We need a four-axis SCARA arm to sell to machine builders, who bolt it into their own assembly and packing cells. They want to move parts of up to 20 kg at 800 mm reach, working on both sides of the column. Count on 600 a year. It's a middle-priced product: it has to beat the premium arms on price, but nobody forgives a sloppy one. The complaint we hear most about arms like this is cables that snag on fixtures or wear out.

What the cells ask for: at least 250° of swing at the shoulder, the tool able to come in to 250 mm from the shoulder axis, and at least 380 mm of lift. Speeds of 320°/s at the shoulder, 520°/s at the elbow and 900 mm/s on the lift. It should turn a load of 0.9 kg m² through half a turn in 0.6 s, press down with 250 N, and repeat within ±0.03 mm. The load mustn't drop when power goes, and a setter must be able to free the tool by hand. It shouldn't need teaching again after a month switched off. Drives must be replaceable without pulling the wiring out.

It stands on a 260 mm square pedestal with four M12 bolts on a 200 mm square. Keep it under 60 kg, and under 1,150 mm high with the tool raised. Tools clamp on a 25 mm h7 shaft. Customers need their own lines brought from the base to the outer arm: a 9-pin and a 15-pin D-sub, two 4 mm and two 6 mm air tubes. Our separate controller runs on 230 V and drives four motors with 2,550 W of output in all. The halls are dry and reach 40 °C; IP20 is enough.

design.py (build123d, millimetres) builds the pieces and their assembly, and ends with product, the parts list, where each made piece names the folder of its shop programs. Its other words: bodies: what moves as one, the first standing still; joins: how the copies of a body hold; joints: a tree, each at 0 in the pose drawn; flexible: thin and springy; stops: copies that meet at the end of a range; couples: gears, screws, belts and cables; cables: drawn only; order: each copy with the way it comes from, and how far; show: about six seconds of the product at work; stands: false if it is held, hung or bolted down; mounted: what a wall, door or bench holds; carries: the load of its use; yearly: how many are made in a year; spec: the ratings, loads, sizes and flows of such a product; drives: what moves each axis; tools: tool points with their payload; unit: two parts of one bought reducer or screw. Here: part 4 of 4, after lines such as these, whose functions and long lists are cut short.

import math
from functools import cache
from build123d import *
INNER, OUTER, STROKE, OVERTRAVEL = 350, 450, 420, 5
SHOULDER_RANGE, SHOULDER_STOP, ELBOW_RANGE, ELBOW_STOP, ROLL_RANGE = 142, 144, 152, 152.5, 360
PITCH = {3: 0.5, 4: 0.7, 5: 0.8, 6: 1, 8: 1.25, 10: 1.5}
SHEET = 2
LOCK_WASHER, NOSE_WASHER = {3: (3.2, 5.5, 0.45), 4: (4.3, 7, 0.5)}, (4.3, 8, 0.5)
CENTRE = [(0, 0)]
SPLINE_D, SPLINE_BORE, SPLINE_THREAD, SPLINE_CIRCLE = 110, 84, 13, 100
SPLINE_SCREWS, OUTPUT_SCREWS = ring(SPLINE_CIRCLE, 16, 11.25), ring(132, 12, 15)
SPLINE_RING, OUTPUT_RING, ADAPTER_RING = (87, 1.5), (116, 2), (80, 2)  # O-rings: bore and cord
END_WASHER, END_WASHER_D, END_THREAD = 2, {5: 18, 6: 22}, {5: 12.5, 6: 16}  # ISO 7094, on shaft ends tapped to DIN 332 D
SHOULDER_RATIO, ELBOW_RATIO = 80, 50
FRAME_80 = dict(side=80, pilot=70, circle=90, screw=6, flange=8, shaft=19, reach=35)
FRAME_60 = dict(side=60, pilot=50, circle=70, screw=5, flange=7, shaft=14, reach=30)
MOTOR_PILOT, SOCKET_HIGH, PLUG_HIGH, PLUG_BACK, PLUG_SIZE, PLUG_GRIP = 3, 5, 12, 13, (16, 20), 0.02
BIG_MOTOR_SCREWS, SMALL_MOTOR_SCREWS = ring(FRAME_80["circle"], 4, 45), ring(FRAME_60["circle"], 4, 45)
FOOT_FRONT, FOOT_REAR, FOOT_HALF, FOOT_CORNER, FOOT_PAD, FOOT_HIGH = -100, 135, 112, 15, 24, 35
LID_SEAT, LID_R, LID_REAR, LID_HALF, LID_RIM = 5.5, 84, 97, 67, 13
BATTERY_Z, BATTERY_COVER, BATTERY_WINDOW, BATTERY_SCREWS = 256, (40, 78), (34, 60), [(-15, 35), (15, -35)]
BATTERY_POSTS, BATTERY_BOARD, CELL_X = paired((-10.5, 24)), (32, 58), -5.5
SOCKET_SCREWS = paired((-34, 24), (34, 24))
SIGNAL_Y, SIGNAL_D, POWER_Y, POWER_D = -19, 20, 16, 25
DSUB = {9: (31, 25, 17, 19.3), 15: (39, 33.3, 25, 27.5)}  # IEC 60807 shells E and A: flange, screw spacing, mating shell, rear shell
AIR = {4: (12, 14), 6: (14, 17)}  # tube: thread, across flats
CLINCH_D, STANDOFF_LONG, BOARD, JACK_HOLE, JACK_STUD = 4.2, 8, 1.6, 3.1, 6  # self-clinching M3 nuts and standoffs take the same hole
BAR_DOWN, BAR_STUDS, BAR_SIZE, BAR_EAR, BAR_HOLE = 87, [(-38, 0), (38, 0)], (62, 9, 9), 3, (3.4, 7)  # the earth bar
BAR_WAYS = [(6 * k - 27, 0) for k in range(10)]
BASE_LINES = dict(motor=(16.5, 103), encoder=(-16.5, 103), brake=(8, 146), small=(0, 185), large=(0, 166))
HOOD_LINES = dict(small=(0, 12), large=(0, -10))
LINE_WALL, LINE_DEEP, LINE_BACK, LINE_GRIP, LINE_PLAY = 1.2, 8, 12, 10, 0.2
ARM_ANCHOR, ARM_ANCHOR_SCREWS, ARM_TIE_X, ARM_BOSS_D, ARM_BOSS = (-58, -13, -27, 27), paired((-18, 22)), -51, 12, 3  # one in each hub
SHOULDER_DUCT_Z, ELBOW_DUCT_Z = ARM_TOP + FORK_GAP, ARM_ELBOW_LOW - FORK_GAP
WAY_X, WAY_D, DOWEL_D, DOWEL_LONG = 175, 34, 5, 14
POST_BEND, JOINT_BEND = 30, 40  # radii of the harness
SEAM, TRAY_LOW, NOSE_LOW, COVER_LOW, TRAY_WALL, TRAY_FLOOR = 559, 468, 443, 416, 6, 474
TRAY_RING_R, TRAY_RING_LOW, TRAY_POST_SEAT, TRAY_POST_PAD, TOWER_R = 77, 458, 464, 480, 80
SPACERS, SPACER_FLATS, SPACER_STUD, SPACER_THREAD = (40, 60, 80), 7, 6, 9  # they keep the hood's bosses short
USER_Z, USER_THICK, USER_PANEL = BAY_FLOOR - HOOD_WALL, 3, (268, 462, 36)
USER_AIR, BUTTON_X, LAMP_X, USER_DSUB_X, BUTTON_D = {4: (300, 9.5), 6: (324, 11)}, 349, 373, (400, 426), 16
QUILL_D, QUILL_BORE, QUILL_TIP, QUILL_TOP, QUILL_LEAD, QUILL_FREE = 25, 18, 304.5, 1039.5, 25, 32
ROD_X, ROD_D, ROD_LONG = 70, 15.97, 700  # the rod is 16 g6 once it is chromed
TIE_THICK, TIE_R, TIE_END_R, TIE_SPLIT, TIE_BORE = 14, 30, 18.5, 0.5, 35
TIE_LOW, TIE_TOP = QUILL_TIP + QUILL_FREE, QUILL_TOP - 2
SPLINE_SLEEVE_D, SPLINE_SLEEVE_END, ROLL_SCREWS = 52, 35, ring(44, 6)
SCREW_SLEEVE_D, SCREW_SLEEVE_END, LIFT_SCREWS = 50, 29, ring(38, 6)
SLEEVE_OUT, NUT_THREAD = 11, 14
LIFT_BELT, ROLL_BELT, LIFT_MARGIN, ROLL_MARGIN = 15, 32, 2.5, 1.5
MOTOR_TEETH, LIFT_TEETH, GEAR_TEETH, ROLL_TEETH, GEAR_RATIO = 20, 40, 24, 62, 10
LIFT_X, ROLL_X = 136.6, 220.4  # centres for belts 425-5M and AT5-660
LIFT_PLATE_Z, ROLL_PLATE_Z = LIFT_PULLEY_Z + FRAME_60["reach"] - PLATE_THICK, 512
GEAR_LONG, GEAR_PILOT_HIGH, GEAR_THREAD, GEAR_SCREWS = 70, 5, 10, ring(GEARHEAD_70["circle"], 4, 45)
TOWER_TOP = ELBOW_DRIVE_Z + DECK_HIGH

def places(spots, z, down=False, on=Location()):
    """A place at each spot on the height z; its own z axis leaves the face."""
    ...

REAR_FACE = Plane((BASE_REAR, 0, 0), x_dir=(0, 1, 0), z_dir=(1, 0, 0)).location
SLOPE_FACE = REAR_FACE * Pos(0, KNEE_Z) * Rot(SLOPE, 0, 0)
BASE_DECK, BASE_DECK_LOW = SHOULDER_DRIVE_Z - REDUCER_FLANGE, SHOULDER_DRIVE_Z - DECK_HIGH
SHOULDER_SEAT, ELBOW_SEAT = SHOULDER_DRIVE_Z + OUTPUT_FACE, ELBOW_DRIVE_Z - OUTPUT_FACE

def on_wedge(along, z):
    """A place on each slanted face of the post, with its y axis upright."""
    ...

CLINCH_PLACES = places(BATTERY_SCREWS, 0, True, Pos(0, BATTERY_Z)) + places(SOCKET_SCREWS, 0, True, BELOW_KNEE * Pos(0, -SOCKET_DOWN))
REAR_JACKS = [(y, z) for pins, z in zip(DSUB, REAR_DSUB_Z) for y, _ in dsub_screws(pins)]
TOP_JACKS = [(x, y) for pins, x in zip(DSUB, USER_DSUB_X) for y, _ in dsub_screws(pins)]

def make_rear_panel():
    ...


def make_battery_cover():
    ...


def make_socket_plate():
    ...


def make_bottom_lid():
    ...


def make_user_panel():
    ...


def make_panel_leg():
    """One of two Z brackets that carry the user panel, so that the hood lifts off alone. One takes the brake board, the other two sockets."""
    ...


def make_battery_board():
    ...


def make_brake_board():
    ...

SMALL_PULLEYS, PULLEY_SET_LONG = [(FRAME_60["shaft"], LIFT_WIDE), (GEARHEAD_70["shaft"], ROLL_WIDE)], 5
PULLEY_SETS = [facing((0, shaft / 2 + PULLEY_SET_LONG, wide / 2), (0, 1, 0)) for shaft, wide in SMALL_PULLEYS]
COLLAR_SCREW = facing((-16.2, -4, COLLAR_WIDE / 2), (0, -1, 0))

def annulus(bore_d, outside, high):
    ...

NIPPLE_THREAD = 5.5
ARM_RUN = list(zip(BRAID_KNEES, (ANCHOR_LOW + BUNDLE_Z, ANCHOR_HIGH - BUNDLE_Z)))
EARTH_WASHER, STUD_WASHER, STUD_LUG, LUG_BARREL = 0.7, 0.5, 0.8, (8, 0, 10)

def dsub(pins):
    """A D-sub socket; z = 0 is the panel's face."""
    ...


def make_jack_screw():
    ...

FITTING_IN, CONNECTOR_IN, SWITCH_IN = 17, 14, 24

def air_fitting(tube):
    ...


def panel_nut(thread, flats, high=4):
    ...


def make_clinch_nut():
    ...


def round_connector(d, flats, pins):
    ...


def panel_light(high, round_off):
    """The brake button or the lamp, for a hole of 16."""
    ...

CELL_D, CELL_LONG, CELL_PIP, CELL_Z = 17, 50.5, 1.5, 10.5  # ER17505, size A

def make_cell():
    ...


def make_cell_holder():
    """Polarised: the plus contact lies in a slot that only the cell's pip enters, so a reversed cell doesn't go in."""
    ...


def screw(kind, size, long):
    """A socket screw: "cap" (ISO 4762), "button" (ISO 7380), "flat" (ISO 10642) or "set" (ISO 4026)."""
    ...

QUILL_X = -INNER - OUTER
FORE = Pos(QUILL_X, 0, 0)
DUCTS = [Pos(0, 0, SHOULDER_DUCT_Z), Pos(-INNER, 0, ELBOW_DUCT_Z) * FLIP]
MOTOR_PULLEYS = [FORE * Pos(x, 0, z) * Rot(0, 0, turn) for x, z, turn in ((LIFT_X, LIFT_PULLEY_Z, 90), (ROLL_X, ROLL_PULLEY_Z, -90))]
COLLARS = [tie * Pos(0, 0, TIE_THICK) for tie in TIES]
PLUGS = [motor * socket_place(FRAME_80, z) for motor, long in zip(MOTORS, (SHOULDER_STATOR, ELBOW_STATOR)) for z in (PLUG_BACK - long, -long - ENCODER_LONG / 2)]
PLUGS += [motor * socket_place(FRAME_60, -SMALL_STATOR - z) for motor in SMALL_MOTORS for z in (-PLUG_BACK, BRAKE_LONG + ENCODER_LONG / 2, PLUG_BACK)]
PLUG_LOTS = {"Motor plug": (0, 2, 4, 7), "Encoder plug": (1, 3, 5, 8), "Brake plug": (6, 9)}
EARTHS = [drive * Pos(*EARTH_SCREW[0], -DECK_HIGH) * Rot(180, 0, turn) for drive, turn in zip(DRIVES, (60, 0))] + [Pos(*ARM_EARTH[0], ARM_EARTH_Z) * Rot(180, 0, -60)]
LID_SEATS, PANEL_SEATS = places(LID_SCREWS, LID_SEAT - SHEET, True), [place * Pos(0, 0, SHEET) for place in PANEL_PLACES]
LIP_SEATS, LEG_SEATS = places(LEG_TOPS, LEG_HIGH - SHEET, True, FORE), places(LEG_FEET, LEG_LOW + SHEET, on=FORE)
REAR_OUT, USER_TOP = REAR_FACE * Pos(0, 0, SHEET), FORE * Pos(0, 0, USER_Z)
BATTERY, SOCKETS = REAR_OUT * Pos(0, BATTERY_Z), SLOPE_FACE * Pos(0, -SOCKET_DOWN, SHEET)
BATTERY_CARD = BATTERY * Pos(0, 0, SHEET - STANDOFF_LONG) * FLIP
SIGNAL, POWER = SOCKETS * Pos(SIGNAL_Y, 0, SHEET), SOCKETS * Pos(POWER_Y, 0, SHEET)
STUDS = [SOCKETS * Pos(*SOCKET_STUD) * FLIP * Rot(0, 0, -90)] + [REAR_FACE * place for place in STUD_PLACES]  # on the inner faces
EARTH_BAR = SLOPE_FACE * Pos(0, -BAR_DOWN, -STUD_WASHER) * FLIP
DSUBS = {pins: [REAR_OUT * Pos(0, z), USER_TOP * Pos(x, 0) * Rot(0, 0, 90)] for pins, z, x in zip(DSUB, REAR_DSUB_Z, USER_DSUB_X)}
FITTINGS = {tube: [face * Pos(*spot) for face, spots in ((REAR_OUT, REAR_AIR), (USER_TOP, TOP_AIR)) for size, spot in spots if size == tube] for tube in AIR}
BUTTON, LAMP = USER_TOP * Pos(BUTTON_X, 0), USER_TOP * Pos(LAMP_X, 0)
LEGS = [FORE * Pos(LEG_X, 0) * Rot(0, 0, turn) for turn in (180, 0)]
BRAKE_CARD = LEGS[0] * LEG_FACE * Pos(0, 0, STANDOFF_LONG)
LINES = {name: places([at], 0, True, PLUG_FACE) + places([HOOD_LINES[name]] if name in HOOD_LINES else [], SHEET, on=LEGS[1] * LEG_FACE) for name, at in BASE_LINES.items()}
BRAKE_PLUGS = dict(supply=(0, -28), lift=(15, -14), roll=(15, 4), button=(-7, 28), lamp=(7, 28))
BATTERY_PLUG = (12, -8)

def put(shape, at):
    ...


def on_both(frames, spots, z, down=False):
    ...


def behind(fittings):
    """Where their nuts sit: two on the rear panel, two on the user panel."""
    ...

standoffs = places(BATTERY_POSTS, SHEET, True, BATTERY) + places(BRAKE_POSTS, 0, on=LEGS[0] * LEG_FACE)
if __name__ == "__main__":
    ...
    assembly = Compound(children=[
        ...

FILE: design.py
        Pos(0, 0, LID_SEAT - SHEET) * make_bottom_lid(),  # Bottom lid-1
        *put(annulus(*LOCK_WASHER[4]), LID_SEATS + PANEL_SEATS + LEG_SEATS),  # Lock washer
        *put(screw("button", 4, 10), on_both(LID_SEATS, CENTRE, LOCK_WASHER[4][2])),  # Lid screw
        REAR_FACE * make_rear_panel(),  # Rear panel-1
        *put(screw("button", 4, 10), on_both(PANEL_SEATS, CENTRE, LOCK_WASHER[4][2])),  # Panel screw
        BATTERY * make_battery_cover(),  # Battery cover-1
        SOCKETS * make_socket_plate(),  # Socket plate-1
        *put(make_clinch_nut(), [REAR_FACE * place for place in CLINCH_PLACES]),  # Clinch nut
        *put(screw("button", 3, 6), places(BATTERY_SCREWS, SHEET, on=BATTERY) + places(SOCKET_SCREWS, SHEET, on=SOCKETS)),  # Cover screw
        *put(annulus(3, CLINCH_D, STANDOFF_LONG), standoffs),  # Standoff
        *put(screw("button", 3, 6), on_both(standoffs, CENTRE, STANDOFF_LONG + BOARD)),  # Board screw
        BATTERY_CARD * make_battery_board(),  # Battery board-1
        BATTERY_CARD * Pos(CELL_X, 0, BOARD) * make_cell_holder(),  # Cell holder-1
        BATTERY_CARD * Pos(CELL_X, 0, BOARD + CELL_Z) * Rot(90, 0, 0) * make_cell(),  # Cell-1
        BRAKE_CARD * make_brake_board(),  # Brake board-1
        SIGNAL * round_connector(SIGNAL_D, 24, 19),  # Signal connector-1
        SIGNAL * Pos(0, 0, -4 - SHEET) * panel_nut(SIGNAL_D, 24),  # Signal nut-1
        POWER * round_connector(POWER_D, 29, 19),  # Power connector-1
        POWER * Pos(0, 0, -4 - SHEET) * panel_nut(POWER_D, 29),  # Power nut-1
        *put(dsub(9), DSUBS[9]),  # D-sub 9
        *put(dsub(15), DSUBS[15]),  # D-sub 15
        *put(make_jack_screw(), places(REAR_JACKS, 1, on=REAR_OUT) + places(TOP_JACKS, 1, on=USER_TOP)),  # Jack screw
        *put(Rot(0, 0, 30) * panel_nut(3, 5.5, 2.4), places(REAR_JACKS, 0, True, REAR_FACE)),  # Jack nut
        *put(air_fitting(4), FITTINGS[4]),  # Small air fitting
        *put(panel_nut(*AIR[4]), behind(FITTINGS[4])),  # Small fitting nut
        *put(air_fitting(6), FITTINGS[6]),  # Large air fitting
        *put(panel_nut(*AIR[6]), behind(FITTINGS[6])),  # Large fitting nut
        USER_TOP * Pos(0, 0, -USER_THICK) * make_user_panel(),  # User panel-1
        *put(make_panel_leg(), LEGS),  # Panel leg
        *put(annulus(*LOCK_WASHER[3]), LIP_SEATS),  # Lip lock washer
        *put(screw("button", 3, 5), on_both(LIP_SEATS, CENTRE, LOCK_WASHER[3][2])),  # Lip screw
        *put(screw("cap", 4, 10), on_both(LEG_SEATS, CENTRE, LOCK_WASHER[4][2])),  # Leg screw
        BUTTON * panel_light(7, 1),  # Brake button-1
        LAMP * panel_light(16, 6),  # Lamp-1
        *put(panel_nut(BUTTON_D, 19), on_both((BUTTON, LAMP), CENTRE, -4 - USER_THICK)),  # Button nut
    ])


# ---------------------------------------------------------------- harness

# The harness is loose, fine-stranded cores and tubes; it is drawn as lanes at rest, simplified. It is made and tested on the bench, with all its plugs;
# these are staggered along it, and pass the ways of 34 one at a time. In the base it hangs in a loop, which lets the rear panel out by 130.
# A tie on each side of a joint gives that joint a length of its own, 290 at the shoulder and 255 at the elbow, which hangs free but for the plastic sleeve.
# There the cores are greased and unsheathed, and wind round each other: the outermost needs 2.5 more at the end of the range, and the bends give it.
# Between the inner arm's two ties nothing moves, and the liner keeps the bundle off the casting.
LANE, LANE_Y = 6.6, (0, 5.75, 11.5)
ELBOW_CLIMB_X = -INNER - WAY_X - 3  # in the elbow's post the bundle keeps to the wider rear of the hollow
LOOP_X, LOOP_TOP, LOOP_SLANT, TRUNK_TO = 80, 288, math.radians(33), 500
OVER_SPIGOT = SHOULDER_DUCT_Z + 37, ELBOW_DUCT_Z - 37
TRUNK_BODIES = ["base"] * 6 + ["inner arm"] * 8 + ["outer arm"] * 5


def bent(points, radius):
    """Points and directions along a run of straights whose corners are rounded."""
    points = [Vector(p) for p in points]
    ways = [(b - a).normalized() for a, b in zip(points, points[1:])]
    run = [(points[0], ways[0])]
    for corner, before, after in zip(points[1:], ways, ways[1:]):
        back = radius * math.tan(math.radians(before.get_angle(after)) / 2)
        run += [(corner - before * back, before), (corner + after * back, after)]
    return run + [(points[-1], ways[-1])]


def carried(body, run):
    return [[body, [round(v, 2) for v in point], [round(v, 3) for v in way]] for point, way in run]


def spot(place, x=0, y=0, z=0):
    return (place * Pos(x, y, z)).position


def lead(d, finish, body, points):
    return {"d": d, "finish": finish, "through": carried(body, bent(points, 3.4 * d))}


def lane_y(column):
    return math.copysign(LANE_Y[abs(column)], column)

def on_slant(x, out=0):
    """The height of a lane in its slanted run under the base's roof."""
    return LOOP_TOP + (x - WAY_X) * math.tan(LOOP_SLANT) - out / math.cos(LOOP_SLANT)


def lane(d, row, column, below):
    """A lead's way from its plug in the base, and along its lane of the bundle; it climbs from the last point of below."""
    out, y, riser, (low, high) = row * LANE, lane_y(column), Vector(below[-1]).X, [z for _, z in ARM_RUN]
    corners = [(LOOP_X, on_slant(LOOP_X)), (WAY_X, LOOP_TOP), (WAY_X, OVER_SPIGOT[0]), (0, OVER_SPIGOT[0]), (0, low), *ARM_RUN, (-INNER, high),
               (-INNER, OVER_SPIGOT[1]), (ELBOW_CLIMB_X, OVER_SPIGOT[1]), (ELBOW_CLIMB_X, TRAY_POST_SEAT)]
    tight, wide = [bent([(x, 0, z) for x, z in corners], radius) for radius in (POST_BEND, JOINT_BEND)]
    middle = tight[1:5] + wide[5:-3] + tight[-3:]
    trunk = [carried(body, [(point + Vector(way.Z * out, y, -way.X * out), way)])[0] for body, (point, way) in zip(TRUNK_BODIES, middle)]
    return carried("base", bent([*below, (riser, y, on_slant(riser, out)), trunk[0][1]], 3.4 * d)[:-1]) + trunk


def through_arm(d, finish, row, column, below, above):
    """A lead from the base to the outer arm; above starts with the height to which it climbs there."""
    end = (ELBOW_CLIMB_X + row * LANE, lane_y(column))
    return {"d": d, "finish": finish, "through": lane(d, row, column, below) + carried("outer arm", bent([(*end, TRUNK_TO), (*end, above[0]), *above[1:]], 3.4 * d))}


def from_socket(place, x, y, deep=CONNECTOR_IN, on=22):
    return [spot(place, x, y, -deep), spot(place, x, y, -deep - on)]


def from_line(name, on, x=0, k=0):
    """The first straight from the back of a plug of the harness; k = 1 is under the hood."""
    return [spot(LINES[name][k], x, 0, LINE_DEEP + LINE_GRIP + z) for z in (0, on)]


def into_line(name, on, x=0, k=0):
    """The last straight into the back of that plug's socket."""
    return from_socket(LINES[name][k], x, 0, LINE_BACK, on)[::-1]


def from_bar(way, on):
    return [spot(EARTH_BAR, *BAR_WAYS[way], BAR_SIZE[2] + z) for z in (-BAR_HOLE[1], on)]


def from_battery(along, on):
    x, y = BATTERY_PLUG
    return [spot(BATTERY_CARD, x, y + along, BOARD + z) for z in (0, on)]


def into_plug(number, side=0, on=35, aside=0):
    """The last straight into a motor's plug, from its top or from one side."""
    end, way = (Vector(aside, side * PLUG_SIZE[1] / 2, PLUG_HIGH / 2), Vector(0, side, 0)) if side else (Vector(0, 0, PLUG_HIGH), Vector(0, 0, 1))
    return [spot(PLUGS[number], *(end + way * on)), spot(PLUGS[number], *end)]


def round_motor(number, side, x, low, aside=0):
    """A service loop beside the shoulder's motor, and the way from it into a plug."""
    end = into_plug(number, side, 40, aside)
    return [(x, side * 62, low), (x, side * 62, end[0].Z), *end]


def from_card(name, on=16):
    return [spot(BRAKE_CARD, *BRAKE_PLUGS[name], BOARD), spot(BRAKE_CARD, *BRAKE_PLUGS[name], BOARD + on)]


def fore(x, y, z):
    return spot(FORE, x, y, z)


def into_lug(number, on=23):
    return [spot(EARTHS[number], 17 + on, 0, 3), spot(EARTHS[number], 17, 0, 3)]


def arm_earth(row, below):
    """It passes both of the inner arm's ties with the bundle, and then turns out from under it to its lug."""
    d, finish = EARTH_LEAD
    *run, (_, start, _) = lane(d, row, 0, below)[:-TRUNK_BODIES.count("outer arm") - 1]
    branch = [Vector(start) + way for way in ((0, 0, 0), (-10, 0, 0), (-12, 4, -22), (-20, 32, -18))]
    return {"d": d, "finish": finish, "through": run + carried("inner arm", bent([*branch, *into_lug(2, 18)], 3.4 * d))}


def into_stud(number, on):
    x, y, z = LUG_BARREL
    return [spot(STUDS[number], x, y, STUD_WASHER + z + on), spot(STUDS[number], x, y, STUD_WASHER + z)]


# Supply, all from the controller through the two round connectors; each contact and each way of the earth bar takes one core:
#   power connector, 19 pins: 12 phases, 5 cores for the brake board, 2 of protective earth
#   motor power, 3 x 200 V from the four amplifiers: shoulder 6.6 A (20 A peak), elbow 4.8 A (17 A), lift and roll 2.8 A (10 A) each; orange leads,
#     the shoulder's direct, the others by the motor line plug (9 phases, 3 earths)
#   24 V, 1 A, with the two brake outputs and the lamp's output: grey lead by the brake line plug to the brake board, which feeds each brake (0.3 A), the button and the lamp
#   signal connector, 16 pins and the screen: 5 V, 0.6 A, and the serial line of each encoder; green leads, the shoulder's direct, the others by the encoder line plug (3 x 6)
#   3.6 V, 0.37 mA, from the battery board: a pair of its own to each encoder, three of them by the encoder line plug
#   protective earth, green-yellow leads: both pins go to the earth bar, whose studs bond the rear panel; its other eight ways go to the four motors, to a screw each
#     in base, inner arm and tray, and to a stud in the socket plate; the ducts stand on milled faces left bare
#   Fuses and stop circuit are in the controller. A stop or a loss of mains shorts each motor through its amplifier's dynamic brake,
#     and opens the brake outputs, which are relay contacts without diodes; both brakes close in about 25 ms.
#     The quill's two motors stay shorted for as long as they aren't driven, so that it sinks when the button opens their brakes.
#   User lines: 9 cores by the small line plugs, 15 by the large ones, and two air tubes each of 4 and 6, from the rear panel to the hood's panel
POWER_LEAD, ENCODER_LEAD, CONTROL_LEAD, EARTH_LEAD = (6.5, "orange rubber"), (5, "green rubber"), (3, "grey rubber"), (3, "green-yellow rubber")
BRAKE_LEAD, USER_LEADS = (4, "grey rubber"), dict(small=(5, "black rubber"), large=(6, "black rubber"))
PANEL_LEADS = [  # these come out with the rear panel
    lead(5.5, "orange rubber", "base", [*from_socket(POWER, 7, 1, on=12), (130, 48, 104), *round_motor(0, 1, 10, 104, -3)]),
    lead(8, "orange rubber", "base", [spot(POWER, 0, 0, -CONNECTOR_IN), *into_line("motor", 11.5, -4)]),
    lead(*BRAKE_LEAD, "base", [*from_socket(POWER, -4, 6, on=12), *into_line("brake", 18)]),
    lead(*ENCODER_LEAD, "base", [*from_socket(SIGNAL, -5, 0, on=12), (130, -48, 100), *round_motor(1, -1, 10, 100, 3)]),
    lead(7, "green rubber", "base", [spot(SIGNAL, 2, 0, -CONNECTOR_IN), *into_line("encoder", 11.5)]),
    lead(*BRAKE_LEAD, "base", [*from_battery(-2, 22), (178, -33, 212), (170, -33, 130), *into_line("encoder", 20, 10)]),
    lead(*CONTROL_LEAD, "base", [*from_battery(6, 26), (150, -32, 225), (51, -30, 210), *into_plug(1, -1, 20, -4)]),
    lead(*EARTH_LEAD, "base", [*from_bar(0, 24), (100, 52, 92), *round_motor(0, 1, 2, 92, 4)]),
    *[lead(*EARTH_LEAD, "base", [*from_socket(POWER, x, -7, on=13), *from_bar(way, 13.5)[::-1]]) for way, x in ((1, 4), (2, -1))],
    *[lead(*EARTH_LEAD, "base", [*from_bar(way, 12), (152, y, 87), *into_line("motor", 14, BASE_LINES["motor"][0] - y)]) for way, y in ((3, 11.5), (4, 8.5), (5, 5.5))],
    lead(*EARTH_LEAD, "base", [*from_bar(6, 20), *into_stud(0, 21)]),
    lead(*EARTH_LEAD, "base", [*from_bar(9, 24), (60, -42, 85), *into_lug(0)]),
    *[lead(*USER_LEADS[name], "base", [*from_socket(DSUBS[pins][0], 0, 0, 12, 14), *into_line(name, 14)]) for name, pins in zip(USER_LEADS, DSUB)]]
CABLES = [
    *PANEL_LEADS,
    through_arm(*POWER_LEAD, 0, 2, from_line("motor", 28, -8), [into_plug(2)[0].Z, *into_plug(2)]),
    through_arm(*ENCODER_LEAD, 0, -2, from_line("encoder", 28, 8), [into_plug(3)[0].Z, *into_plug(3)]),
    through_arm(*POWER_LEAD, -1, 1, from_line("motor", 35), [545, *into_plug(4, 1, 105)]),
    through_arm(*ENCODER_LEAD, 0, 1, from_line("encoder", 28, -8), [590, *into_plug(5, 1, 112)]),
    through_arm(*POWER_LEAD, -1, -1, from_line("motor", 35, 8), [565, *into_plug(7, -1, 36)]),
    through_arm(*ENCODER_LEAD, 0, -1, from_line("encoder", 28), [620, *into_plug(8, -1, 40)]),
    through_arm(*BRAKE_LEAD, -1, -2, from_line("brake", 40), [530, fore(300, -72, 565), *from_card("supply", 24)[::-1]]),
    through_arm(*EARTH_LEAD, -1, 2, [*from_bar(8, 24), (63, 12, 82)], [into_lug(1)[0].Z, fore(300, 22, into_lug(1)[0].Z), *into_lug(1)]),
    arm_earth(-1, [*from_bar(7, 20), (63, 0, 76)]),
    through_arm(*USER_LEADS["small"], 1, 0, from_line("small", 21), [570, fore(310, 78, 637), *from_line("small", 20, k=1)[::-1]]),
    through_arm(*USER_LEADS["large"], 0, 0, from_line("large", 28), [545, fore(310, 80, 615), *from_line("large", 22, k=1)[::-1]]),
    *[through_arm(tube, "blue plastic", 1, side * column, from_socket(FITTINGS[tube][side > 0], 0, 0, FITTING_IN, on), [high, *from_socket(FITTINGS[tube][2 + (side > 0)], 0, 0, FITTING_IN, 20)[::-1]])
      for tube, column, on, high in ((4, 2, 37, 650), (6, 1, 44, 635)) for side in (-1, 1)],
    *[lead(*USER_LEADS[name], "outer arm", [*from_socket(DSUBS[pins][1], 0, 0, 12, 30), *into_line(name, 22, k=1)]) for name, pins in zip(USER_LEADS, DSUB)],
    lead(*CONTROL_LEAD, "outer arm", [*from_card("lift"), fore(315, -62, 590), fore(305, 41, 590), *into_plug(6, 1, 125)]),
    lead(*CONTROL_LEAD, "outer arm", [*from_card("roll"), fore(300, -62, 650), *into_plug(9, -1, 40)]),
    lead(*CONTROL_LEAD, "outer arm", [*from_card("button"), fore(322, -60, 668), fore(322, -24, 668), *from_socket(BUTTON, 0, 0, SWITCH_IN, 27)[::-1]]),
    lead(*CONTROL_LEAD, "outer arm", [*from_card("lamp"), fore(398, -60, 668), fore(398, -24, 668), *from_socket(LAMP, 0, 0, SWITCH_IN, 27)[::-1]]),
]


# ---------------------------------------------------------------- product

def one(*names):
    return [f"{name}-1" for name in names]


def some(name, count, lot=0, skip=0):
    """The copies of one lot of a piece: lot 0 is at the shoulder, lot 1 at the elbow."""
    return [f"{name}-{skip + lot * count + k + 1}" for k in range(count)]


def step(copies, way, travel):
    return {"put": copies, "from": list(way), "travel": travel}


def group(name, first, *steps):
    return {"group": name, "steps": [{"put": first}, *steps]}


def within(steps):
    """Every copy that these steps put."""
    return [copy for s in steps for copy in (within(s["steps"]) if "steps" in s else s["put"]) if not copy.startswith("@")]


def out_of(place, way=1):
    return [round(way * v, 5) for v in Plane(place).z_dir]


def made(folder, material, finish, **more):
    return {"folder": folder, "material": material, "finish": finish, **more}


def bought(name, finish, material, grams, threads=()):
    return {"bought": name, "finish": finish, "material": material, "grams": grams, **({"threads": list(threads)} if threads else {})}


def threads(size, at, deep, male=False, pitch=0):
    return [{"male": male, "d": size, "pitch": pitch or PITCH[size], "from": list(spot(place)), "to": list(spot(place, z=-deep))} for place in at]


def fine(size, deep, pitch=1):
    return threads(size, [Location()], deep, True, pitch)


def nut(size, grams, pitch=1):
    return bought(f"panel nut M{size}x{pitch}", "nickel", "brass", grams, threads(size, [Pos(0, 0, 4)], 4, pitch=pitch))


UP, DOWN, AFT, FORWARD = (0, 0, 1), (0, 0, -1), (1, 0, 0), (-1, 0, 0)
JOINTS = ("Shoulder", "Elbow")


def reducer_steps(k):
    """The greased reducer is screwed to the inner arm on the bench; grease keeps the O-rings in their grooves."""
    name, back = JOINTS[k], (DOWN, UP)[k]
    return [step(some("Output O-ring", 1, k), back, 15), step(one(f"{name} circular spline", f"{name} flexspline"), back, 25), step(some("Output screw", 12, k), back, 50),
            step(some("Spline O-ring", 1, k), back, 10)]


def plate_steps(k):
    out = (UP, DOWN)[k]
    return [step(some("Reducer plate", 1, k), out, 70), step(some("Reducer screw", 12, k), out, 80)]


def generator_parts(k):
    return one(*[f"{JOINTS[k]} {part}" for part in ("generator hub", "Oldham ring", "wave generator")])


def motor_steps(k):
    """The motor goes in from behind with its wave generator, and comes out so with the arms and the harness in place."""
    name, out, back, travel = JOINTS[k], (UP, DOWN)[k], (DOWN, UP)[k], (310, 90)[k]
    unit = group(f"{name} drive", some("Motor adapter", 1, k), step(some("Shaft seal", 1, k), back, 15), step(some("Grease nipple", 1, k) + some("Grease plug", 1, k), back, 15),
                 step(one(f"{name} stator", f"{name} rotor", f"{name} encoder"), back, 45),
                 step(some("Motor screw", 4, k), back, 135), {"put": some("Motor key", 1, k), "path": [[(5, -5)[k], 0, 0], [0, 0, 25 * out[2]]]},
                 step(generator_parts(k), out, 25), step(some("Hub washer", 1, k), out, 10), step(some("Hub screw", 1, k), out, 25), step(some("Adapter O-ring", 1, k), out, 30))
    return [step(some("Spline screw", 16, k), back, travel), unit, step([f"@{name} drive"], back, travel), step(some("Adapter screw", 4, k), back, travel + 70)]


def duct_steps(k, *more):
    """The bearing is pressed onto the spigot on the bench, by its inner ring. It then slides into the arm onto its wave washer, and centres the loose spigot."""
    name, out, back = JOINTS[k], (UP, DOWN)[k], (DOWN, UP)[k]
    return [step(some("Wave washer", 1, k), out, 25),
            group(f"{name} fork", one(f"{name} duct"), step(some("Spigot", 1, k), out, 55), step(some("Support inner ring", 1, k) + some("Support outer ring", 1, k), back, 25), *more),
            step([f"@{name} fork"], out, (160, 130)[k])]


def fork_steps(k):
    out = (UP, DOWN)[k]
    return [step(some("Spigot washer", 4, k), out, 20), step(some("Spigot screw", 4, k), out, 35), step(some("Cable sleeve", 1, k), out, 55), step(some("Sleeve screw", 2, k), out, 25),
            step(some("Cable anchor", 1, k), out, 15), step(some("Anchor screw", 2, k), out, 20)]


def anchor_steps(k):
    """The anchor goes down the bore of the support bearing, and then along the arm to its bosses."""
    out = (1, -1)[k]
    return [{"put": some("Arm anchor", 1, k), "path": [[0, 0, 5 * out], [-out * (ARM_ANCHOR[0] + ARM_ANCHOR[1]) / 2, 0, 0], [0, 0, 120 * out]]},
            step(some("Anchor screw", 2, k, 4), (0, 0, out), 130)]


def belt_step(name):
    """The endless belt is hung on the small pulley, and goes in with the drive."""
    return {"put": one(name), "path": [[32, 0, 0], [0, 0, -45]]}


def tension_steps(k):
    """The eccentrics are turned until the belt has its pitch; the screws in the slots are tightened first."""
    return [step(some(name, 2, k), UP, travel) for name, travel in (("Plate washer", 60), ("Plate screw", 80), ("Belt eccentric", 70), ("Eccentric screw", 90))]


def earth_steps(k, out, travel):
    return [step(some(f"Earth {name}", 1, k), out, travel + 10 * n) for n, name in enumerate(("washer", "lug", "screw"))]


def cap_steps(k):
    return [{"put": some("Cable tie", 1, k), "in_place": "tied"}, step(some("Duct cap", 1, k), (UP, DOWN)[k], 40), step(some("Cap screw", 7, k), (UP, DOWN)[k], 45)]


def small_motor(k):
    return [f"Quill motor {part}-{k + 1}" for part in ("stator", "rotor", "brake", "encoder")]


def user_steps(k, out, back):
    return [step(some("D-sub 9", 1, k) + some("D-sub 15", 1, k), out, 25), step(some("Jack screw", 4, k), out, 20),
            step(some("Small air fitting", 2, k) + some("Large air fitting", 2, k), out, 35), step(some("Small fitting nut", 2, k) + some("Large fitting nut", 2, k), back, 25)]


PLUG_COPIES = {number: f"{name}-{k + 1}" for name, lot in PLUG_LOTS.items() for k, number in enumerate(lot)}
LINE_COPIES = {k: [(f"{name.title()} line socket-{k + 1}", f"{name.title()} line plug-{k + 1}") for name in lines] for k, lines in enumerate((BASE_LINES, HOOD_LINES))}


def plug_steps(first, last):
    return [step([PLUG_COPIES[k]], out_of(PLUGS[k]), 12) for k in range(first, last)]


WEDGES = [[out_of(duct * pad) for pad in on_wedge(0, 0)] for duct in DUCTS]
SLOPE_OUT, SLOPE_IN = out_of(SLOPE_FACE), out_of(SLOPE_FACE, -1)
ELBOW_STEPS = [
    group("outer arm", one("Tray"), *plate_steps(1), step(some("Dowel", 2, 1), DOWN, 40), step(some("Dowel", 2, 2), UP, 15), *earth_steps(1, UP, 110)),
    step(["@outer arm"], UP, 50), *motor_steps(1), *duct_steps(1, *[step([f"Elbow bumper-{k + 1}"], way, 10) for k, way in enumerate(WEDGES[1])]),
    step(some("Elbow post screw", 3), UP, 120), *fork_steps(1)]
QUILL_STEPS = [
    step(one("Spline nut housing", "Spline nut") + some("Nut bearing row", 2), DOWN, 45), step(one("Collar seat"), DOWN, 15), step(some("Seat screw", 6), DOWN, 35),
    step(one("Rod bushing"), DOWN, 75), step(some("Bushing screw", 4), DOWN, 25), step(one("Roll pulley"), UP, 100), step(some("Roll pulley screw", 6), UP, 110),
    group("roll drive", one("Gearhead housing", "Gearhead input", "Gearhead output"), step(one("Roll plate"), DOWN, 45), step(some("Gearhead screw", 4), DOWN, 50),
          step(one("Gearhead pulley"), DOWN, 40), step(["Pulley set screw-2"], out_of(MOTOR_PULLEYS[1] * PULLEY_SETS[1]), 40), step(small_motor(1), UP, 40), step(some("Roll motor screw", 4), UP, 135),
          belt_step("Roll belt")),
    step(["@roll drive"], UP, 100), *tension_steps(1),
    group("lift drive", small_motor(0), step(one("Lift plate"), DOWN, 40), step(some("Lift motor screw", 4), UP, 135), step(["Motor pulley-1"], DOWN, 35),
          step(one("Pulley washer"), DOWN, 10), step(one("Pulley end screw"), DOWN, 20), step(["Pulley set screw-1"], out_of(MOTOR_PULLEYS[0] * PULLEY_SETS[0]), 40), belt_step("Lift belt")),
    step(["@lift drive"], UP, 70),
    # the screw nut never leaves its shaft; the spline nut keeps its balls in a retainer, and takes the shaft by the tracks that run out at the tip
    group("screw", one("Quill", "Screw nut housing", "Screw nut") + some("Nut bearing row", 2, 1), step(one("Nut bridge"), UP, QUILL_TOP - SEAM + 20), step(some("Nut screw", 6), DOWN, 45),
          step(one("Lift pulley"), DOWN, SEAM - QUILL_TIP), step(some("Lift pulley screw", 6), DOWN, 45), step(one("Buffer ring"), UP, QUILL_TOP - SEAM)),
    step(["@screw"], UP, SEAM - QUILL_TIP + 20), step(some("Bridge screw", 4), UP, 40), *tension_steps(0),
    step(one("Ribbed collar"), DOWN, 140), step(one("Nose cover"), DOWN, 150), step(some("Nose spring washer", 5), DOWN, 35), step(some("Nose screw", 5), DOWN, 45),
    step(one("Guide rod"), UP, 260)]
# The quill's other end takes the push on each tie bearing, 550 N at the tightest, so that the nuts' balls bear none of it.
# The bearings centre both plates on the quill, and their seats on the rod clock them.
FRAME_STEPS = [[
    step(some("Stop collar", 1, k), out, 65), step(some("Collar screw", 1, k), out_of(COLLARS[k] * COLLAR_SCREW), 30),
    group(f"tie plate {k + 1}", some("Tie plate", 1, k), step(some("Tie inner ring", 1, k) + some("Tie outer ring", 1, k), (UP, DOWN)[k], 15)),
    step([f"@tie plate {k + 1}"], out, 55), step(some("Quill circlip", 1, k), out, 50), step(some("Rod cap", 1, k), AFT, 20), step(some("Rod screw", 2, k), AFT, 30)] for k, out in enumerate((DOWN, UP))]
HOOD_STEPS = [
    *plug_steps(2, 10),
    group("user panel", one("User panel"), *user_steps(1, UP, DOWN), step(one("Brake button", "Lamp"), UP, 35), step(some("Button nut", 2), DOWN, 30),
          step(some("Panel leg", 2), DOWN, 30), step(some("Standoff", 4, skip=2), (0, 1, 0), 12), step(some("Lip lock washer", 4), DOWN, 20), step(some("Lip screw", 4), DOWN, 30),
          step([socket for socket, _ in LINE_COPIES[1]], (0, -1, 0), 15)),
    step(["@user panel"], UP, 200), step(some("Lock washer", 4, skip=14), UP, 210), step(some("Leg screw", 4), UP, 220),
    step([plug for _, plug in LINE_COPIES[1]], (0, 1, 0), 12),
    step(one("Brake board"), (0, -1, 0), 30), step(some("Board screw", 4, skip=2), (0, -1, 0), 30),
    group("liner", one("Turret liner"), step(some("Liner insert", 3), UP, 10)),
    group("hood", one("Hood"), step(some("Hood insert", 6), DOWN, 100), step(some("Short spacer", 2) + some("Middle spacer", 2) + some("Long spacer", 2), DOWN, 100),
          step(["@liner"], DOWN, 150), step(some("Liner screw", 3), UP, 15)),
    step(["@hood"], UP, 500), step(some("Hood screw", 6), DOWN, 120), step(some("Bay screw", 10), UP, 30), *cap_steps(1)]
PANEL_STEPS = [  # the harness and the earth wires are joined to the panel while it hangs before its window
    group("sockets", one("Socket plate"), step(one("Signal connector", "Power connector"), SLOPE_OUT, 25), step(one("Signal nut", "Power nut"), SLOPE_IN, 20),
          step(one("Earth stud"), SLOPE_OUT, 15), *[step(one(f"Stud {name}"), SLOPE_IN, 20) for name in ("washer", "lug", "nut")]),
    group("plug plate", one("Plug plate"), step([socket for socket, _ in LINE_COPIES[0]], AFT, 15)),
    group("rear panel", one("Rear panel"), step(some("Clinch nut", 2), FORWARD, 10), step(some("Clinch nut", 4, skip=2), SLOPE_IN, 10),
          step(some("Earth stud", 2, skip=1), SLOPE_OUT, 15), step(some("Plate stud", 3), AFT, 15), *user_steps(0, AFT, FORWARD), step(some("Jack nut", 4), FORWARD, 20),
          *[step(copies, SLOPE_IN, 20) for copies in (some("Stud washer", 2, skip=1), one("Earth bar"), some("Stud nut", 2, skip=1))],
          step(["@sockets"], SLOPE_OUT, 25), step(some("Cover screw", 4, skip=2), SLOPE_OUT, 15), step(some("Long spacer", 3, skip=2), FORWARD, 20),
          step(["@plug plate"], FORWARD, 20), step(some("Stud nut", 3, skip=3), FORWARD, 20), step([plug for _, plug in LINE_COPIES[0]], FORWARD, 12)),
    step(["@rear panel"], AFT, 130), step(some("Lock washer", 6, skip=6), AFT, 10), step(some("Panel screw", 6), AFT, 15),
    step(some("Lock washer", 2, skip=12), SLOPE_OUT, 10), step(some("Panel screw", 2, skip=6), SLOPE_OUT, 15)]
ARM_STEPS = [*anchor_steps(0), *anchor_steps(1), *earth_steps(2, DOWN, 120), {"put": one("Harness liner"), "in_place": "threaded"}, {"put": some("Cable tie", 2, 1), "in_place": "tied"}]
ORDER = [  # the harness is drawn into the inner arm on the bench, and its ends are led through each duct as that goes on; the ducts' ties are closed just before the caps
    {"put": one("Base")}, step(some("Dowel", 2), UP, 15), *plate_steps(0), *earth_steps(0, DOWN, 260),
    group("inner arm", one("Inner arm"), *ARM_STEPS, *reducer_steps(0), *reducer_steps(1)), step(["@inner arm"], UP, 50), *motor_steps(0),
    *duct_steps(0, *[step(some(name, count, k), way, 35) for k, way in enumerate(WEDGES[0]) for name, count in (("Stop pad", 1), ("Pad washer", 2), ("Pad screw", 2))]),
    *[{"put": some(name, 3), "path": [[0, 0, -150], [80, 0, 0]]} for name in ("Post washer", "Shoulder post screw")], *fork_steps(0),
    *ELBOW_STEPS, *QUILL_STEPS, *FRAME_STEPS[0], *HOOD_STEPS, *FRAME_STEPS[1], *cap_steps(0), *plug_steps(0, 2), *PANEL_STEPS,
    group("battery board", one("Battery board"), step(one("Cell holder"), FORWARD, 10), step(one("Cell"), FORWARD, 20)),
    group("battery module", one("Battery cover"), step(some("Standoff", 2), AFT, 12), step(["@battery board"], FORWARD, 10), step(some("Board screw", 2), FORWARD, 25)),
    step(["@battery module"], AFT, 40), step(some("Cover screw", 2), AFT, 15), step(one("Bottom lid"), DOWN, 15), step(some("Lock washer", 6), DOWN, 10), step(some("Lid screw", 6), DOWN, 20)]


def rotor_body(k):
    return one(f"{JOINTS[k]} rotor") + generator_parts(k) + [f"{name}-{k + 1}" for name in ("Motor key", "Hub washer", "Hub screw")]


MOVING = {
    "inner arm": one("Inner arm", "Shoulder flexspline", "Elbow flexspline") + within(ARM_STEPS)
                 + some("Output screw", 24) + some("Output O-ring", 2) + some("Wave washer", 2) + some("Support outer ring", 2),
    "frame": one("Guide rod") + some("Tie plate", 2) + some("Rod cap", 2) + some("Rod screw", 4) + some("Tie outer ring", 2),
    "quill": one("Quill") + some("Stop collar", 2) + some("Collar screw", 2) + some("Tie inner ring", 2) + some("Quill circlip", 2),
    "shoulder rotor": rotor_body(0), "elbow rotor": rotor_body(1),
    "screw nut": one("Screw nut", "Lift pulley") + some("Lift pulley screw", 6),
    "lift rotor": one("Quill motor rotor", "Motor pulley", "Pulley set screw", "Pulley washer", "Pulley end screw"),
    "spline nut": one("Spline nut", "Roll pulley") + some("Roll pulley screw", 6),
    "gearhead output": ["Gearhead output-1", "Gearhead pulley-1", "Pulley set screw-2"],
    "roll rotor": ["Quill motor rotor-2", "Gearhead input-1"]}
OUTER_ARM = [copy for copy in within(reducer_steps(1) + ELBOW_STEPS + QUILL_STEPS + HOOD_STEPS) if not any(copy in body for body in MOVING.values())]


def hinge(name, on, moves, x, z, reach=0):
    return {"name": name, "type": "hinge", "on": on, "moves": moves, "at": [x, 0, z], "axis": [0, 0, 1], **({"range": [-reach, reach]} if reach else {})}


CASTING = "aluminium A356"  # heat treated to T6 before it is milled
WHITE, ALLOY = "#f2f2f0 paint", "aluminium 6061-T6"
WHITE_PLASTIC, STEEL = "#f2f2f0 plastic", "steel"
SERVO_1000, SERVO_750 = "AC servo motor 200 V 1 kW 3.18 N m, up to 5000 rpm, 80 frame, with 23 bit absolute encoder", "AC servo motor 200 V 750 W 2.39 N m, up to 5000 rpm, 80 frame, with 23 bit absolute encoder"
SERVO_400 = "AC servo motor 200 V 400 W 1.27 N m, 60 frame, with spring-applied 24 V brake of 1.5 N m and 23 bit absolute encoder"  # also a type for 5000 rpm: the lift uses 4850
SCREW_SPLINE, GEARBOX = "rotary ball screw spline 25 x 25, hollow, 735 long", f"planetary gearbox, 70 frame, {GEAR_RATIO}:1, 40 N m, 1400 N radial"
SUPPORT = "ball bearing 6812-2RS 60 x 78 x 10"
STANDARD = {  # screws in drives, stops and frame are 12.9, and are set in medium thread locker
    "Cap screw": "ISO10642 M3x8", "Hood insert": "INSERT M4x8", "Hood screw": "ISO4762 M4x25", "Bay screw": "ISO7380 M3x6", "Liner insert": "INSERT M3x5", "Liner screw": "ISO7380 M3x6",
    "Nose screw": "ISO4762 M4x10", "Motor screw": "ISO4762 M6x20", "Hub screw": "ISO4762 M6x20", "Seat screw": "ISO4762 M5x25", "Adapter screw": "ISO4762 M5x30",
    **{f"{name} O-ring": "ORING {}x{}".format(*size) for name, size in (("Adapter", ADAPTER_RING), ("Spline", SPLINE_RING), ("Output", OUTPUT_RING))},
    "Reducer screw": "ISO4762 M6x20", "Spline screw": "ISO4762 M5x20", "Output screw": "ISO4762 M5x35", "Spigot screw": "ISO4762 M5x14", "Spigot washer": "ISO7089 M5",
    "Pad washer": "ISO7089 M4", "Earth stud": "STUD M4x10", "Plate stud": "STUD M4x10", "Stud nut": "ISO4032 M4", "Eccentric screw": "ISO4762 M6x25", "Pulley end screw": "ISO4762 M5x12",
    "Dowel": "ISO2338 5x14", "Shoulder post screw": "ISO4762 M8x25", "Elbow post screw": "ISO4762 M8x30", "Pad screw": "ISO4762 M4x10", "Anchor screw": "ISO7380 M4x8",
    "Earth screw": "ISO4762 M6x12", "Nut screw": "ISO4762 M5x20", "Bridge screw": "ISO4762 M6x30", "Lift pulley screw": "ISO4762 M6x30", "Roll pulley screw": "ISO4762 M5x25",
    "Pulley set screw": "ISO4026 M4x5", "Plate washer": "ISO7089 M6", "Plate screw": "ISO4762 M6x20", "Lift motor screw": "ISO4762 M5x12", "Roll motor screw": "ISO4762 M5x14",
    "Gearhead screw": "ISO7380 M5x14", "Bushing screw": "ISO4762 M4x14", "Rod screw": "ISO4762 M3x16", "Tie inner ring": "BEARING 6805", "Tie outer ring": "BEARING 6805",
    "Collar screw": "ISO4762 M3x12", "Lid screw": "ISO7380 M4x10", "Panel screw": "ISO7380 M4x10", "Cover screw": "ISO7380 M3x6", "Standoff": "STANDOFF M3x8",
    "Board screw": "ISO7380 M3x6", "Lip screw": "ISO7380 M3x5", "Leg screw": "ISO4762 M4x10", "Sleeve screw": "ISO7380 M3x8", "Clinch nut": "CLINCH M3", "Jack nut": "ISO4032 M3", "Post washer": "ISO7089 M8",
    "Grease plug": "ISO4026 M6x8"}  # the grease plugs are set in thread sealant


def reducer_pieces(name, ratio):
    unit = f"strain wave reducer size 32, hat type, {ratio}:1, with Oldham coupling and sealed crossed roller bearing for 580 N m"
    return {f"{name} circular spline": bought(unit, STEEL, STEEL, 1200, threads(5, places(SPLINE_SCREWS, 0, True), SPLINE_THREAD)),
            **{f"{name} {part}": bought(unit, STEEL, STEEL, grams) for part, grams in (("generator hub", 190), ("Oldham ring", 55), ("wave generator", 300), ("flexspline", 1400))}}


def line_pieces(name, rating, grams):
    return {f"{name} line {part}": bought(f"coded wire-to-wire {kind}, {rating}", "black plastic", "PA6 V0", grams)
            for part, kind in (("socket", "socket with panel ears"), ("plug", "plug with latch"))}


def servo_pieces(name, unit, frame, *grams):
    shaft_end = threads(frame["screw"], places(CENTRE, frame["reach"]), END_THREAD[frame["screw"]])
    return {f"{name} {part}": bought(unit, finish, material, g, shaft_end * (part == "rotor")) for (part, finish, material), g in
            zip((("stator", "black paint", "aluminium"), ("rotor", STEEL, STEEL), ("encoder", "dark grey plastic", "PBT-GF30"), ("brake", "black paint", STEEL)), grams)}


product = {
    "name": "SCARA robot, 20 kg, 800 mm reach",
    "yearly": 600,
    "pieces": {
        "Base": made("base", CASTING, WHITE), "Inner arm": made("inner_arm", CASTING, WHITE), "Tray": made("tray", CASTING, WHITE),
        "Shoulder duct": made("shoulder_duct", CASTING, WHITE), "Elbow duct": made("elbow_duct", CASTING, WHITE),
        "Duct cap": made("duct_cap", "ABS V0", WHITE_PLASTIC), "Hood": made("hood", "PC-ABS V0", WHITE_PLASTIC), "Nose cover": made("nose_cover", "ABS", WHITE_PLASTIC),
        "Turret liner": made("turret_liner", "ABS", "#2e2f31 plastic"), "Ribbed collar": made("ribbed_collar", "rubber NBR", "#f2f2f0 rubber"),
        "Reducer plate": made("reducer_plate", ALLOY, "aluminium"), "Motor adapter": made("motor_adapter", ALLOY, "aluminium"), "Collar seat": made("collar_seat", ALLOY, "aluminium"),
        "Spigot": made("spigot", "steel C45", "blackened steel"), "Cable sleeve": made("cable_sleeve", "acetal (POM)", WHITE_PLASTIC),
        "Belt eccentric": made("belt_eccentric", "free-cutting steel 11SMnPb30", "zinc steel"), "Stop pad": made("stop_pad", "rubber NBR", "#e4e4e2 rubber"),
        "Elbow bumper": made("elbow_bumper", "rubber NBR", "#e4e4e2 rubber"), "Cable anchor": made("cable_anchor", "steel DC01", "zinc steel"),
        "Arm anchor": made("arm_anchor", "steel DC01", "zinc steel"), "Plug plate": made("plug_plate", "steel DC01", "zinc steel"),
        "Nut bridge": made("nut_bridge", ALLOY, "aluminium"), "Buffer ring": made("buffer_ring", "rubber NBR", "black rubber"),
        "Lift pulley": made("lift_pulley", ALLOY, "aluminium"), "Roll pulley": made("roll_pulley", ALLOY, "aluminium"),
        "Lift plate": made("lift_plate", "mild steel S235", "zinc steel"), "Roll plate": made("roll_plate", "mild steel S235", "zinc steel"),
        "Guide rod": made("guide_rod", "bearing steel 100Cr6", "#8a8b8d steel"), "Tie plate": made("tie_plate", ALLOY, "#6a6b6d anodised aluminium"),
        "Rod cap": made("rod_cap", ALLOY, "#6a6b6d anodised aluminium"),
        "Bottom lid": made("bottom_lid", "steel DC01", "zinc steel"), "Rear panel": made("rear_panel", "steel DC01", WHITE), "Battery cover": made("battery_cover", "steel DC01", WHITE),
        "Socket plate": made("socket_plate", "steel DC01", WHITE), "User panel": made("user_panel", "steel DC01", WHITE), "Panel leg": made("panel_leg", "steel DC01", "zinc steel"),
        "Battery board": made("battery_board", "FR4", "green"), "Brake board": made("brake_board", "FR4", "green"),
        **{name: {"bought": size} for name, size in STANDARD.items()},
        **reducer_pieces("Shoulder", SHOULDER_RATIO), **reducer_pieces("Elbow", ELBOW_RATIO),
        **servo_pieces("Shoulder", SERVO_1000, FRAME_80, 1900, 650, 150), **servo_pieces("Elbow", SERVO_750, FRAME_80, 1550, 500, 150),
        **servo_pieces("Quill motor", SERVO_400, FRAME_60, 750, 300, 100, 370),
        **{f"{name} plug": bought(f"coded servo {kind} plug with latch, {rating}", "black plastic", "PBT-GF30", 8)
           for name, kind, rating in (("Motor", "power", "4 poles, 250 V 20 A"), ("Encoder", "signal", "6 poles, 30 V 1 A"), ("Brake", "release", "2 poles, 60 V 2 A"))},
        **line_pieces("Motor", "12 poles, 600 V 20 A", 7), **line_pieces("Encoder", "18 poles, 250 V 3 A", 5), **line_pieces("Brake", "6 poles, 250 V 3 A", 3),
        **line_pieces("Small", "10 poles, 250 V 3 A", 4), **line_pieces("Large", "16 poles, 250 V 3 A", 5),
        "Earth bar": bought("earth terminal bar, 10 ways to 4 mm2, with screws", "brass", "brass", 45),
        "Harness liner": {**bought("braided cable sleeve, 30 mm", "black plastic", "PET", 8), "flexible": True},
        "Motor key": bought("parallel key DIN 6885 A 6 x 6 x 16", STEEL, STEEL, 4),
        "Shaft seal": bought("shaft seal 19 x 30 x 5 NBR", "black rubber", "rubber NBR", 4),
        "Gearhead housing": bought(GEARBOX, "black paint", STEEL, 900, threads(5, places(GEAR_SCREWS, 0) + places(SMALL_MOTOR_SCREWS, -GEAR_LONG, True), GEAR_THREAD)),
        "Gearhead input": bought(GEARBOX, STEEL, STEEL, 100), "Gearhead output": bought(GEARBOX, STEEL, STEEL, 300),
        # drawn as a flat ring of its fitted height
        "Wave washer": bought("bearing wave spring washer 71 x 77.5, free height 3.5", "blackened steel", "spring steel", 5),
        # these three are drawn pressed flat, simplified; the curved one follows the plastic as that creeps
        "Lock washer": bought("ribbed conical lock washer M4, 4.3 x 7 x 0.5, free height 0.8", "zinc steel", "spring steel", 0.1),
        "Lip lock washer": bought("ribbed conical lock washer M3, 3.2 x 5.5 x 0.45, free height 0.6", "zinc steel", "spring steel", 0.05),
        "Nose spring washer": bought("curved spring washer DIN 137 A M4, free height 1.2", "zinc steel", "spring steel", 0.14),
        "Quill circlip": {**bought("circlip DIN 471 25 x 1.2", "blackened steel", "spring steel", 1.9), "flexible": True},
        "Hub washer": bought("washer ISO 7094 M6", "zinc steel", STEEL, 5.4), "Pulley washer": bought("washer ISO 7094 M5", "zinc steel", STEEL, 3.6),
        "Grease nipple": bought("grease nipple DIN 71412 A M6", "zinc steel", STEEL, 2.5, threads(6, [Location()], NIPPLE_THREAD, True)),
        "Support inner ring": bought(SUPPORT, STEEL, STEEL, 40), "Support outer ring": bought(SUPPORT, STEEL, STEEL, 65),
        "Quill": bought(SCREW_SPLINE, "#8a8b8d steel", STEEL, 1300),
        "Spline nut housing": bought(SCREW_SPLINE, STEEL, STEEL, 420), "Screw nut housing": bought(SCREW_SPLINE, STEEL, STEEL, 420), "Nut bearing row": bought(SCREW_SPLINE, STEEL, STEEL, 15),
        "Spline nut": bought(SCREW_SPLINE, STEEL, STEEL, 600, threads(5, places(ROLL_SCREWS, SPLINE_SLEEVE_END), NUT_THREAD)),
        "Screw nut": bought(SCREW_SPLINE, STEEL, STEEL, 520, threads(6, places(LIFT_SCREWS, SCREW_SLEEVE_END), NUT_THREAD)),
        "Rod bushing": bought("flanged linear ball bushing LMK16L", STEEL, STEEL, 190),
        "Stop collar": bought("slit clamp collar 25 x 40 x 10", "#6a6b6d steel", STEEL, 55, threads(3, [COLLAR_SCREW * Pos(0, 0, -4.6)], 9)),
        "Lift belt": bought(f"toothed belt 425-5M-{LIFT_BELT}", "black rubber", "rubber CR", 24), "Roll belt": bought(f"toothed belt {ROLL_BELT} AT5-660, polyurethane with steel cords", "grey rubber", "TPU", 72),

        "Motor pulley": bought(f"flanged timing pulley 20-5M-{LIFT_BELT}, keyed bore 14", "aluminium", "aluminium", 31, threads(4, PULLEY_SETS[:1], PULLEY_SET_LONG)),
        "Gearhead pulley": bought(f"flanged timing pulley {GEAR_TEETH}-AT5-{ROLL_BELT}, keyed bore 16", STEEL, STEEL, 220, threads(4, PULLEY_SETS[1:], PULLEY_SET_LONG)),
        **{f"{name} spacer": bought(f"hex spacer M4 x {long}, male and female", "aluminium", "aluminium", long / 9,
                                    threads(4, [Pos(0, 0, SPACER_STUD)], SPACER_STUD, True) + threads(4, places(CENTRE, -long, True), SPACER_THREAD)) for name, long in zip(("Short", "Middle", "Long"), SPACERS)},
        "Cable tie": bought("cable tie 4.8 mm", "black plastic", "PA6", 1), "Earth lug": bought("ring terminal M6", "tin", "copper", 2),
        "Earth washer": bought("serrated lock washer DIN 6798 A 6.4", "zinc steel", "spring steel", 0.4), "Stud lug": bought("ring terminal M4, bent up", "tin", "copper", 1),
        "Stud washer": bought("serrated lock washer DIN 6798 A 4.3", "zinc steel", "spring steel", 0.2),
        "Signal connector": bought("round bulkhead connector M20, 19 pins, 60 V 3 A", "nickel", "brass", 35, fine(SIGNAL_D, CONNECTOR_IN, 1.5)), "Signal nut": nut(SIGNAL_D, 6, 1.5),
        "Power connector": bought("round bulkhead connector M25, 19 pins, 250 V 10 A, 20 A for 3 s", "nickel", "brass", 55, fine(POWER_D, CONNECTOR_IN, 1.5)), "Power nut": nut(POWER_D, 8, 1.5),
        "D-sub 9": bought("D-sub socket, 9 pins", "black plastic", "PBT-GF30", 7), "D-sub 15": bought("D-sub socket, 15 pins", "black plastic", "PBT-GF30", 10),
        "Jack screw": bought("D-sub jack screw M3", "nickel", "brass", 1, threads(3, [Location()], JACK_STUD, True)),
        "Small air fitting": bought("bulkhead push-in union, 4 mm tube, 1 MPa", "black plastic", "brass", 12, fine(AIR[4][0], 12)), "Small fitting nut": nut(AIR[4][0], 2),
        "Large air fitting": bought("bulkhead push-in union, 6 mm tube, 1 MPa", "black plastic", "brass", 17, fine(AIR[6][0], 12)), "Large fitting nut": nut(AIR[6][0], 3),
        "Brake button": bought("push button 16 mm, 24 V 3 A", "black plastic", "PBT-GF30", 10, fine(BUTTON_D, SWITCH_IN)),
        "Lamp": bought("LED indicator lamp 16 mm, 24 V 0.5 W", "#ffc83c plastic", "PC", 9, fine(BUTTON_D, SWITCH_IN)), "Button nut": nut(BUTTON_D, 3.5),
        "Cell holder": bought("polarised battery holder, size A, for boards", "black plastic", "PA6", 6), "Cell": bought("primary lithium cell ER17505 3.6 V 3.6 Ah", "purple plastic", STEEL, 26)},
    "bodies": {"base": one("Base"), "outer arm": OUTER_ARM, **MOVING},
    "joins": [
        # knurled inserts, melted in
        *[[copy, "Hood-1", "press"] for copy in some("Hood insert", 6)], *[[copy, "Turret liner-1", "press"] for copy in some("Liner insert", 3)],
        *[[f"Dowel-{k + 1}", "Base-1" if k < 2 else "Tray-1", "press"] for k in range(6)],  # m6 in H7, and shut in by the mating piece
        # clinched into the sheet
        *[[f"Standoff-{k + 1}", "Battery cover-1" if k < 2 else "Panel leg-1", "press"] for k in range(6)], *[[copy, "Rear panel-1", "press"] for copy in some("Clinch nut", 6)],
        ["Earth stud-1", "Socket plate-1", "press"], *[[copy, "Rear panel-1", "press"] for copy in some("Earth stud", 2, skip=1) + some("Plate stud", 3)],
        *[[f"Cable tie-{k + 2}", other, how] for k in (1, 2) for other, how in ((f"Arm anchor-{k}", "linked"), ("Harness liner-1", "tie"))],
        *[[socket, sheet, "snap"] for k, sheet in enumerate(("Plug plate-1", "Panel leg-2")) for socket, _ in LINE_COPIES[k]],
        *[[f"{a}-{k}", f"{b}-{k}", how] for k in (1, 2) for a, b, how in (
            ("Shaft seal", "Motor adapter", "press"), ("Support inner ring", "Spigot", "press"), ("Cable tie", "Cable anchor", "linked"), ("Tie outer ring", "Tie plate", "press"))],
        *[[f"{a}-{k}", b, how] for k in (1, 2) for a, b, how in (("Elbow bumper", "Elbow duct-1", "glue"), ("Quill circlip", "Quill-1", "snap"), ("Stop collar", "Quill-1", "clamp"))],
        # a push fit on the h7 quill, so that the plates come off by hand; each ring lies between its collar and its circlip
        *[[copy, "Quill-1", "press"] for copy in some("Tie inner ring", 2)],
        # each plug is held by its own latch
        *[[plug, socket, "press"] for pairs in LINE_COPIES.values() for socket, plug in pairs],
        *[[PLUG_COPIES[k], socket, "press"] for k, socket in enumerate(
            one("Shoulder stator", "Shoulder encoder", "Elbow stator", "Elbow encoder") + [f"Quill motor {part}-{k}" for k in (1, 2) for part in ("stator", "encoder", "brake")])],
        ["Buffer ring-1", "Nut bridge-1", "glue"], ["Ribbed collar-1", "Collar seat-1", "glue"], ["Cell holder-1", "Battery board-1", "solder"], ["Cell-1", "Cell holder-1", "snap"]],
    "joints": [
        hinge("shoulder", "base", "inner arm", 0, SHOULDER_SEAT, SHOULDER_RANGE), hinge("elbow", "inner arm", "outer arm", -INNER, ELBOW_SEAT, ELBOW_RANGE),
        {"name": "lift", "type": "slide", "on": "outer arm", "moves": "frame", "at": [QUILL_X + ROD_X, 0, TRAY_LOW], "axis": [0, 0, 1],
         "range": [-STROKE - OVERTRAVEL, OVERTRAVEL]},  # the working stroke, and the margin to each stop
        hinge("roll", "frame", "quill", QUILL_X, TIE_LOW + TIE_THICK, ROLL_RANGE),
        hinge("shoulder rotor", "base", "shoulder rotor", 0, BASE_DECK_LOW - 10), hinge("elbow rotor", "outer arm", "elbow rotor", -INNER, TOWER_TOP + 10),
        hinge("screw nut", "outer arm", "screw nut", QUILL_X, SEAM), hinge("lift rotor", "outer arm", "lift rotor", QUILL_X + LIFT_X, SEAM),
        hinge("spline nut", "outer arm", "spline nut", QUILL_X, NOSE_LOW + 10), hinge("gearhead output", "outer arm", "gearhead output", QUILL_X + ROLL_X, TOWER_TOP),
        hinge("roll rotor", "outer arm", "roll rotor", QUILL_X + ROLL_X, ROLL_PLATE_Z + GEAR_LONG + 15)],
    "stops": [
        *[{"joint": "shoulder", "at": way * SHOULDER_STOP, "between": [f"Stop pad-{k}", "Inner arm-1"]} for way, k in ((1, 1), (-1, 2))],
        *[{"joint": "elbow", "at": way * ELBOW_STOP, "between": [f"Elbow bumper-{k}", "Inner arm-1"]} for way, k in ((1, 1), (-1, 2))],
        {"joint": "lift", "at": OVERTRAVEL, "between": one("Stop collar", "Ribbed collar")}, {"joint": "lift", "at": -STROKE - OVERTRAVEL, "between": ["Stop collar-2", "Buffer ring-1"]}],
    "couples": [
        {"follows": "shoulder rotor", "drive": "shoulder", "ratio": -SHOULDER_RATIO, "between": one("Shoulder wave generator", "Shoulder flexspline"), "unit": True},
        {"follows": "elbow rotor", "drive": "elbow", "ratio": ELBOW_RATIO, "between": one("Elbow wave generator", "Elbow flexspline"), "unit": True},
        # the screw nut also turns one to one with the roll, so that the quill keeps its height
        {"follows": "screw nut", "drive": "lift", "ratio": -360 / QUILL_LEAD, "between": one("Screw nut", "Quill"), "unit": True},
        {"follows": "lift rotor", "drive": "screw nut", "between": one("Motor pulley", "Lift pulley"), "belt": "Lift belt-1"},
        {"follows": "spline nut", "drive": "roll", "ratio": 1, "between": one("Spline nut", "Quill"), "unit": True},
        {"follows": "gearhead output", "drive": "spline nut", "between": ["Gearhead pulley-1", "Roll pulley-1"], "belt": "Roll belt-1"},
        {"follows": "roll rotor", "drive": "gearhead output", "ratio": GEAR_RATIO, "between": one("Gearhead input", "Gearhead output"), "unit": True}],
    "drives": [  # the lesser of what motor and gearing give and what the reducer or belt bears
        {"joint": "shoulder", "by": one("Shoulder stator", "Shoulder rotor"), "rated": 153, "peak": 395, "speed": 358},
        {"joint": "elbow", "by": one("Elbow stator", "Elbow rotor"), "rated": 90, "peak": 220, "speed": 580},
        {"joint": "lift", "by": small_motor(0)[:2], "rated": 540, "peak": 1600, "speed": 1010, "brake": True, "with": "roll"},
        {"joint": "roll", "by": small_motor(1)[:2], "rated": 30, "peak": 50, "speed": 705, "brake": True}],
    "tools": [{"on": "Quill-1", "at": [QUILL_X, 0, QUILL_TIP], "payload_kg": 20}],
    "cables": CABLES,
    "order": ORDER,
    "show": [
        {"move": {"shoulder": 50, "elbow": 65, "roll": -115}, "seconds": 1}, {"move": {"lift": -280}, "seconds": 0.6}, {"move": {"lift": 0}, "seconds": 0.6},
        {"move": {"shoulder": -95, "elbow": -90, "roll": 275}, "seconds": 1.5}, {"move": {"lift": -280}, "seconds": 0.6}, {"move": {"lift": 0}, "seconds": 0.6},
        {"move": {"shoulder": 0, "elbow": 0, "roll": 0}, "seconds": 1.1}],
    "stands": False, "mounted": one("Base"),
    "carries": [{"on": one("Quill"), "newtons": 200}],
    # watts is the motors' output; the hood has no vents, and about 100 W of losses leave through the tray that the motors are flanged to
    "spec": {"grams": 54000, "size": [None, 2 * FOOT_HALF, QUILL_TOP], "volts": 230, "watts": 2550, "ip": 20,
             "loads": [{"on": "Quill-1", "newtons": 250, "way": [0, 0, 1], "at": [QUILL_X, 0, QUILL_TIP]},
                       {"joint": "shoulder", "newton_metres": 395}, {"joint": "elbow", "newton_metres": 220}]}}
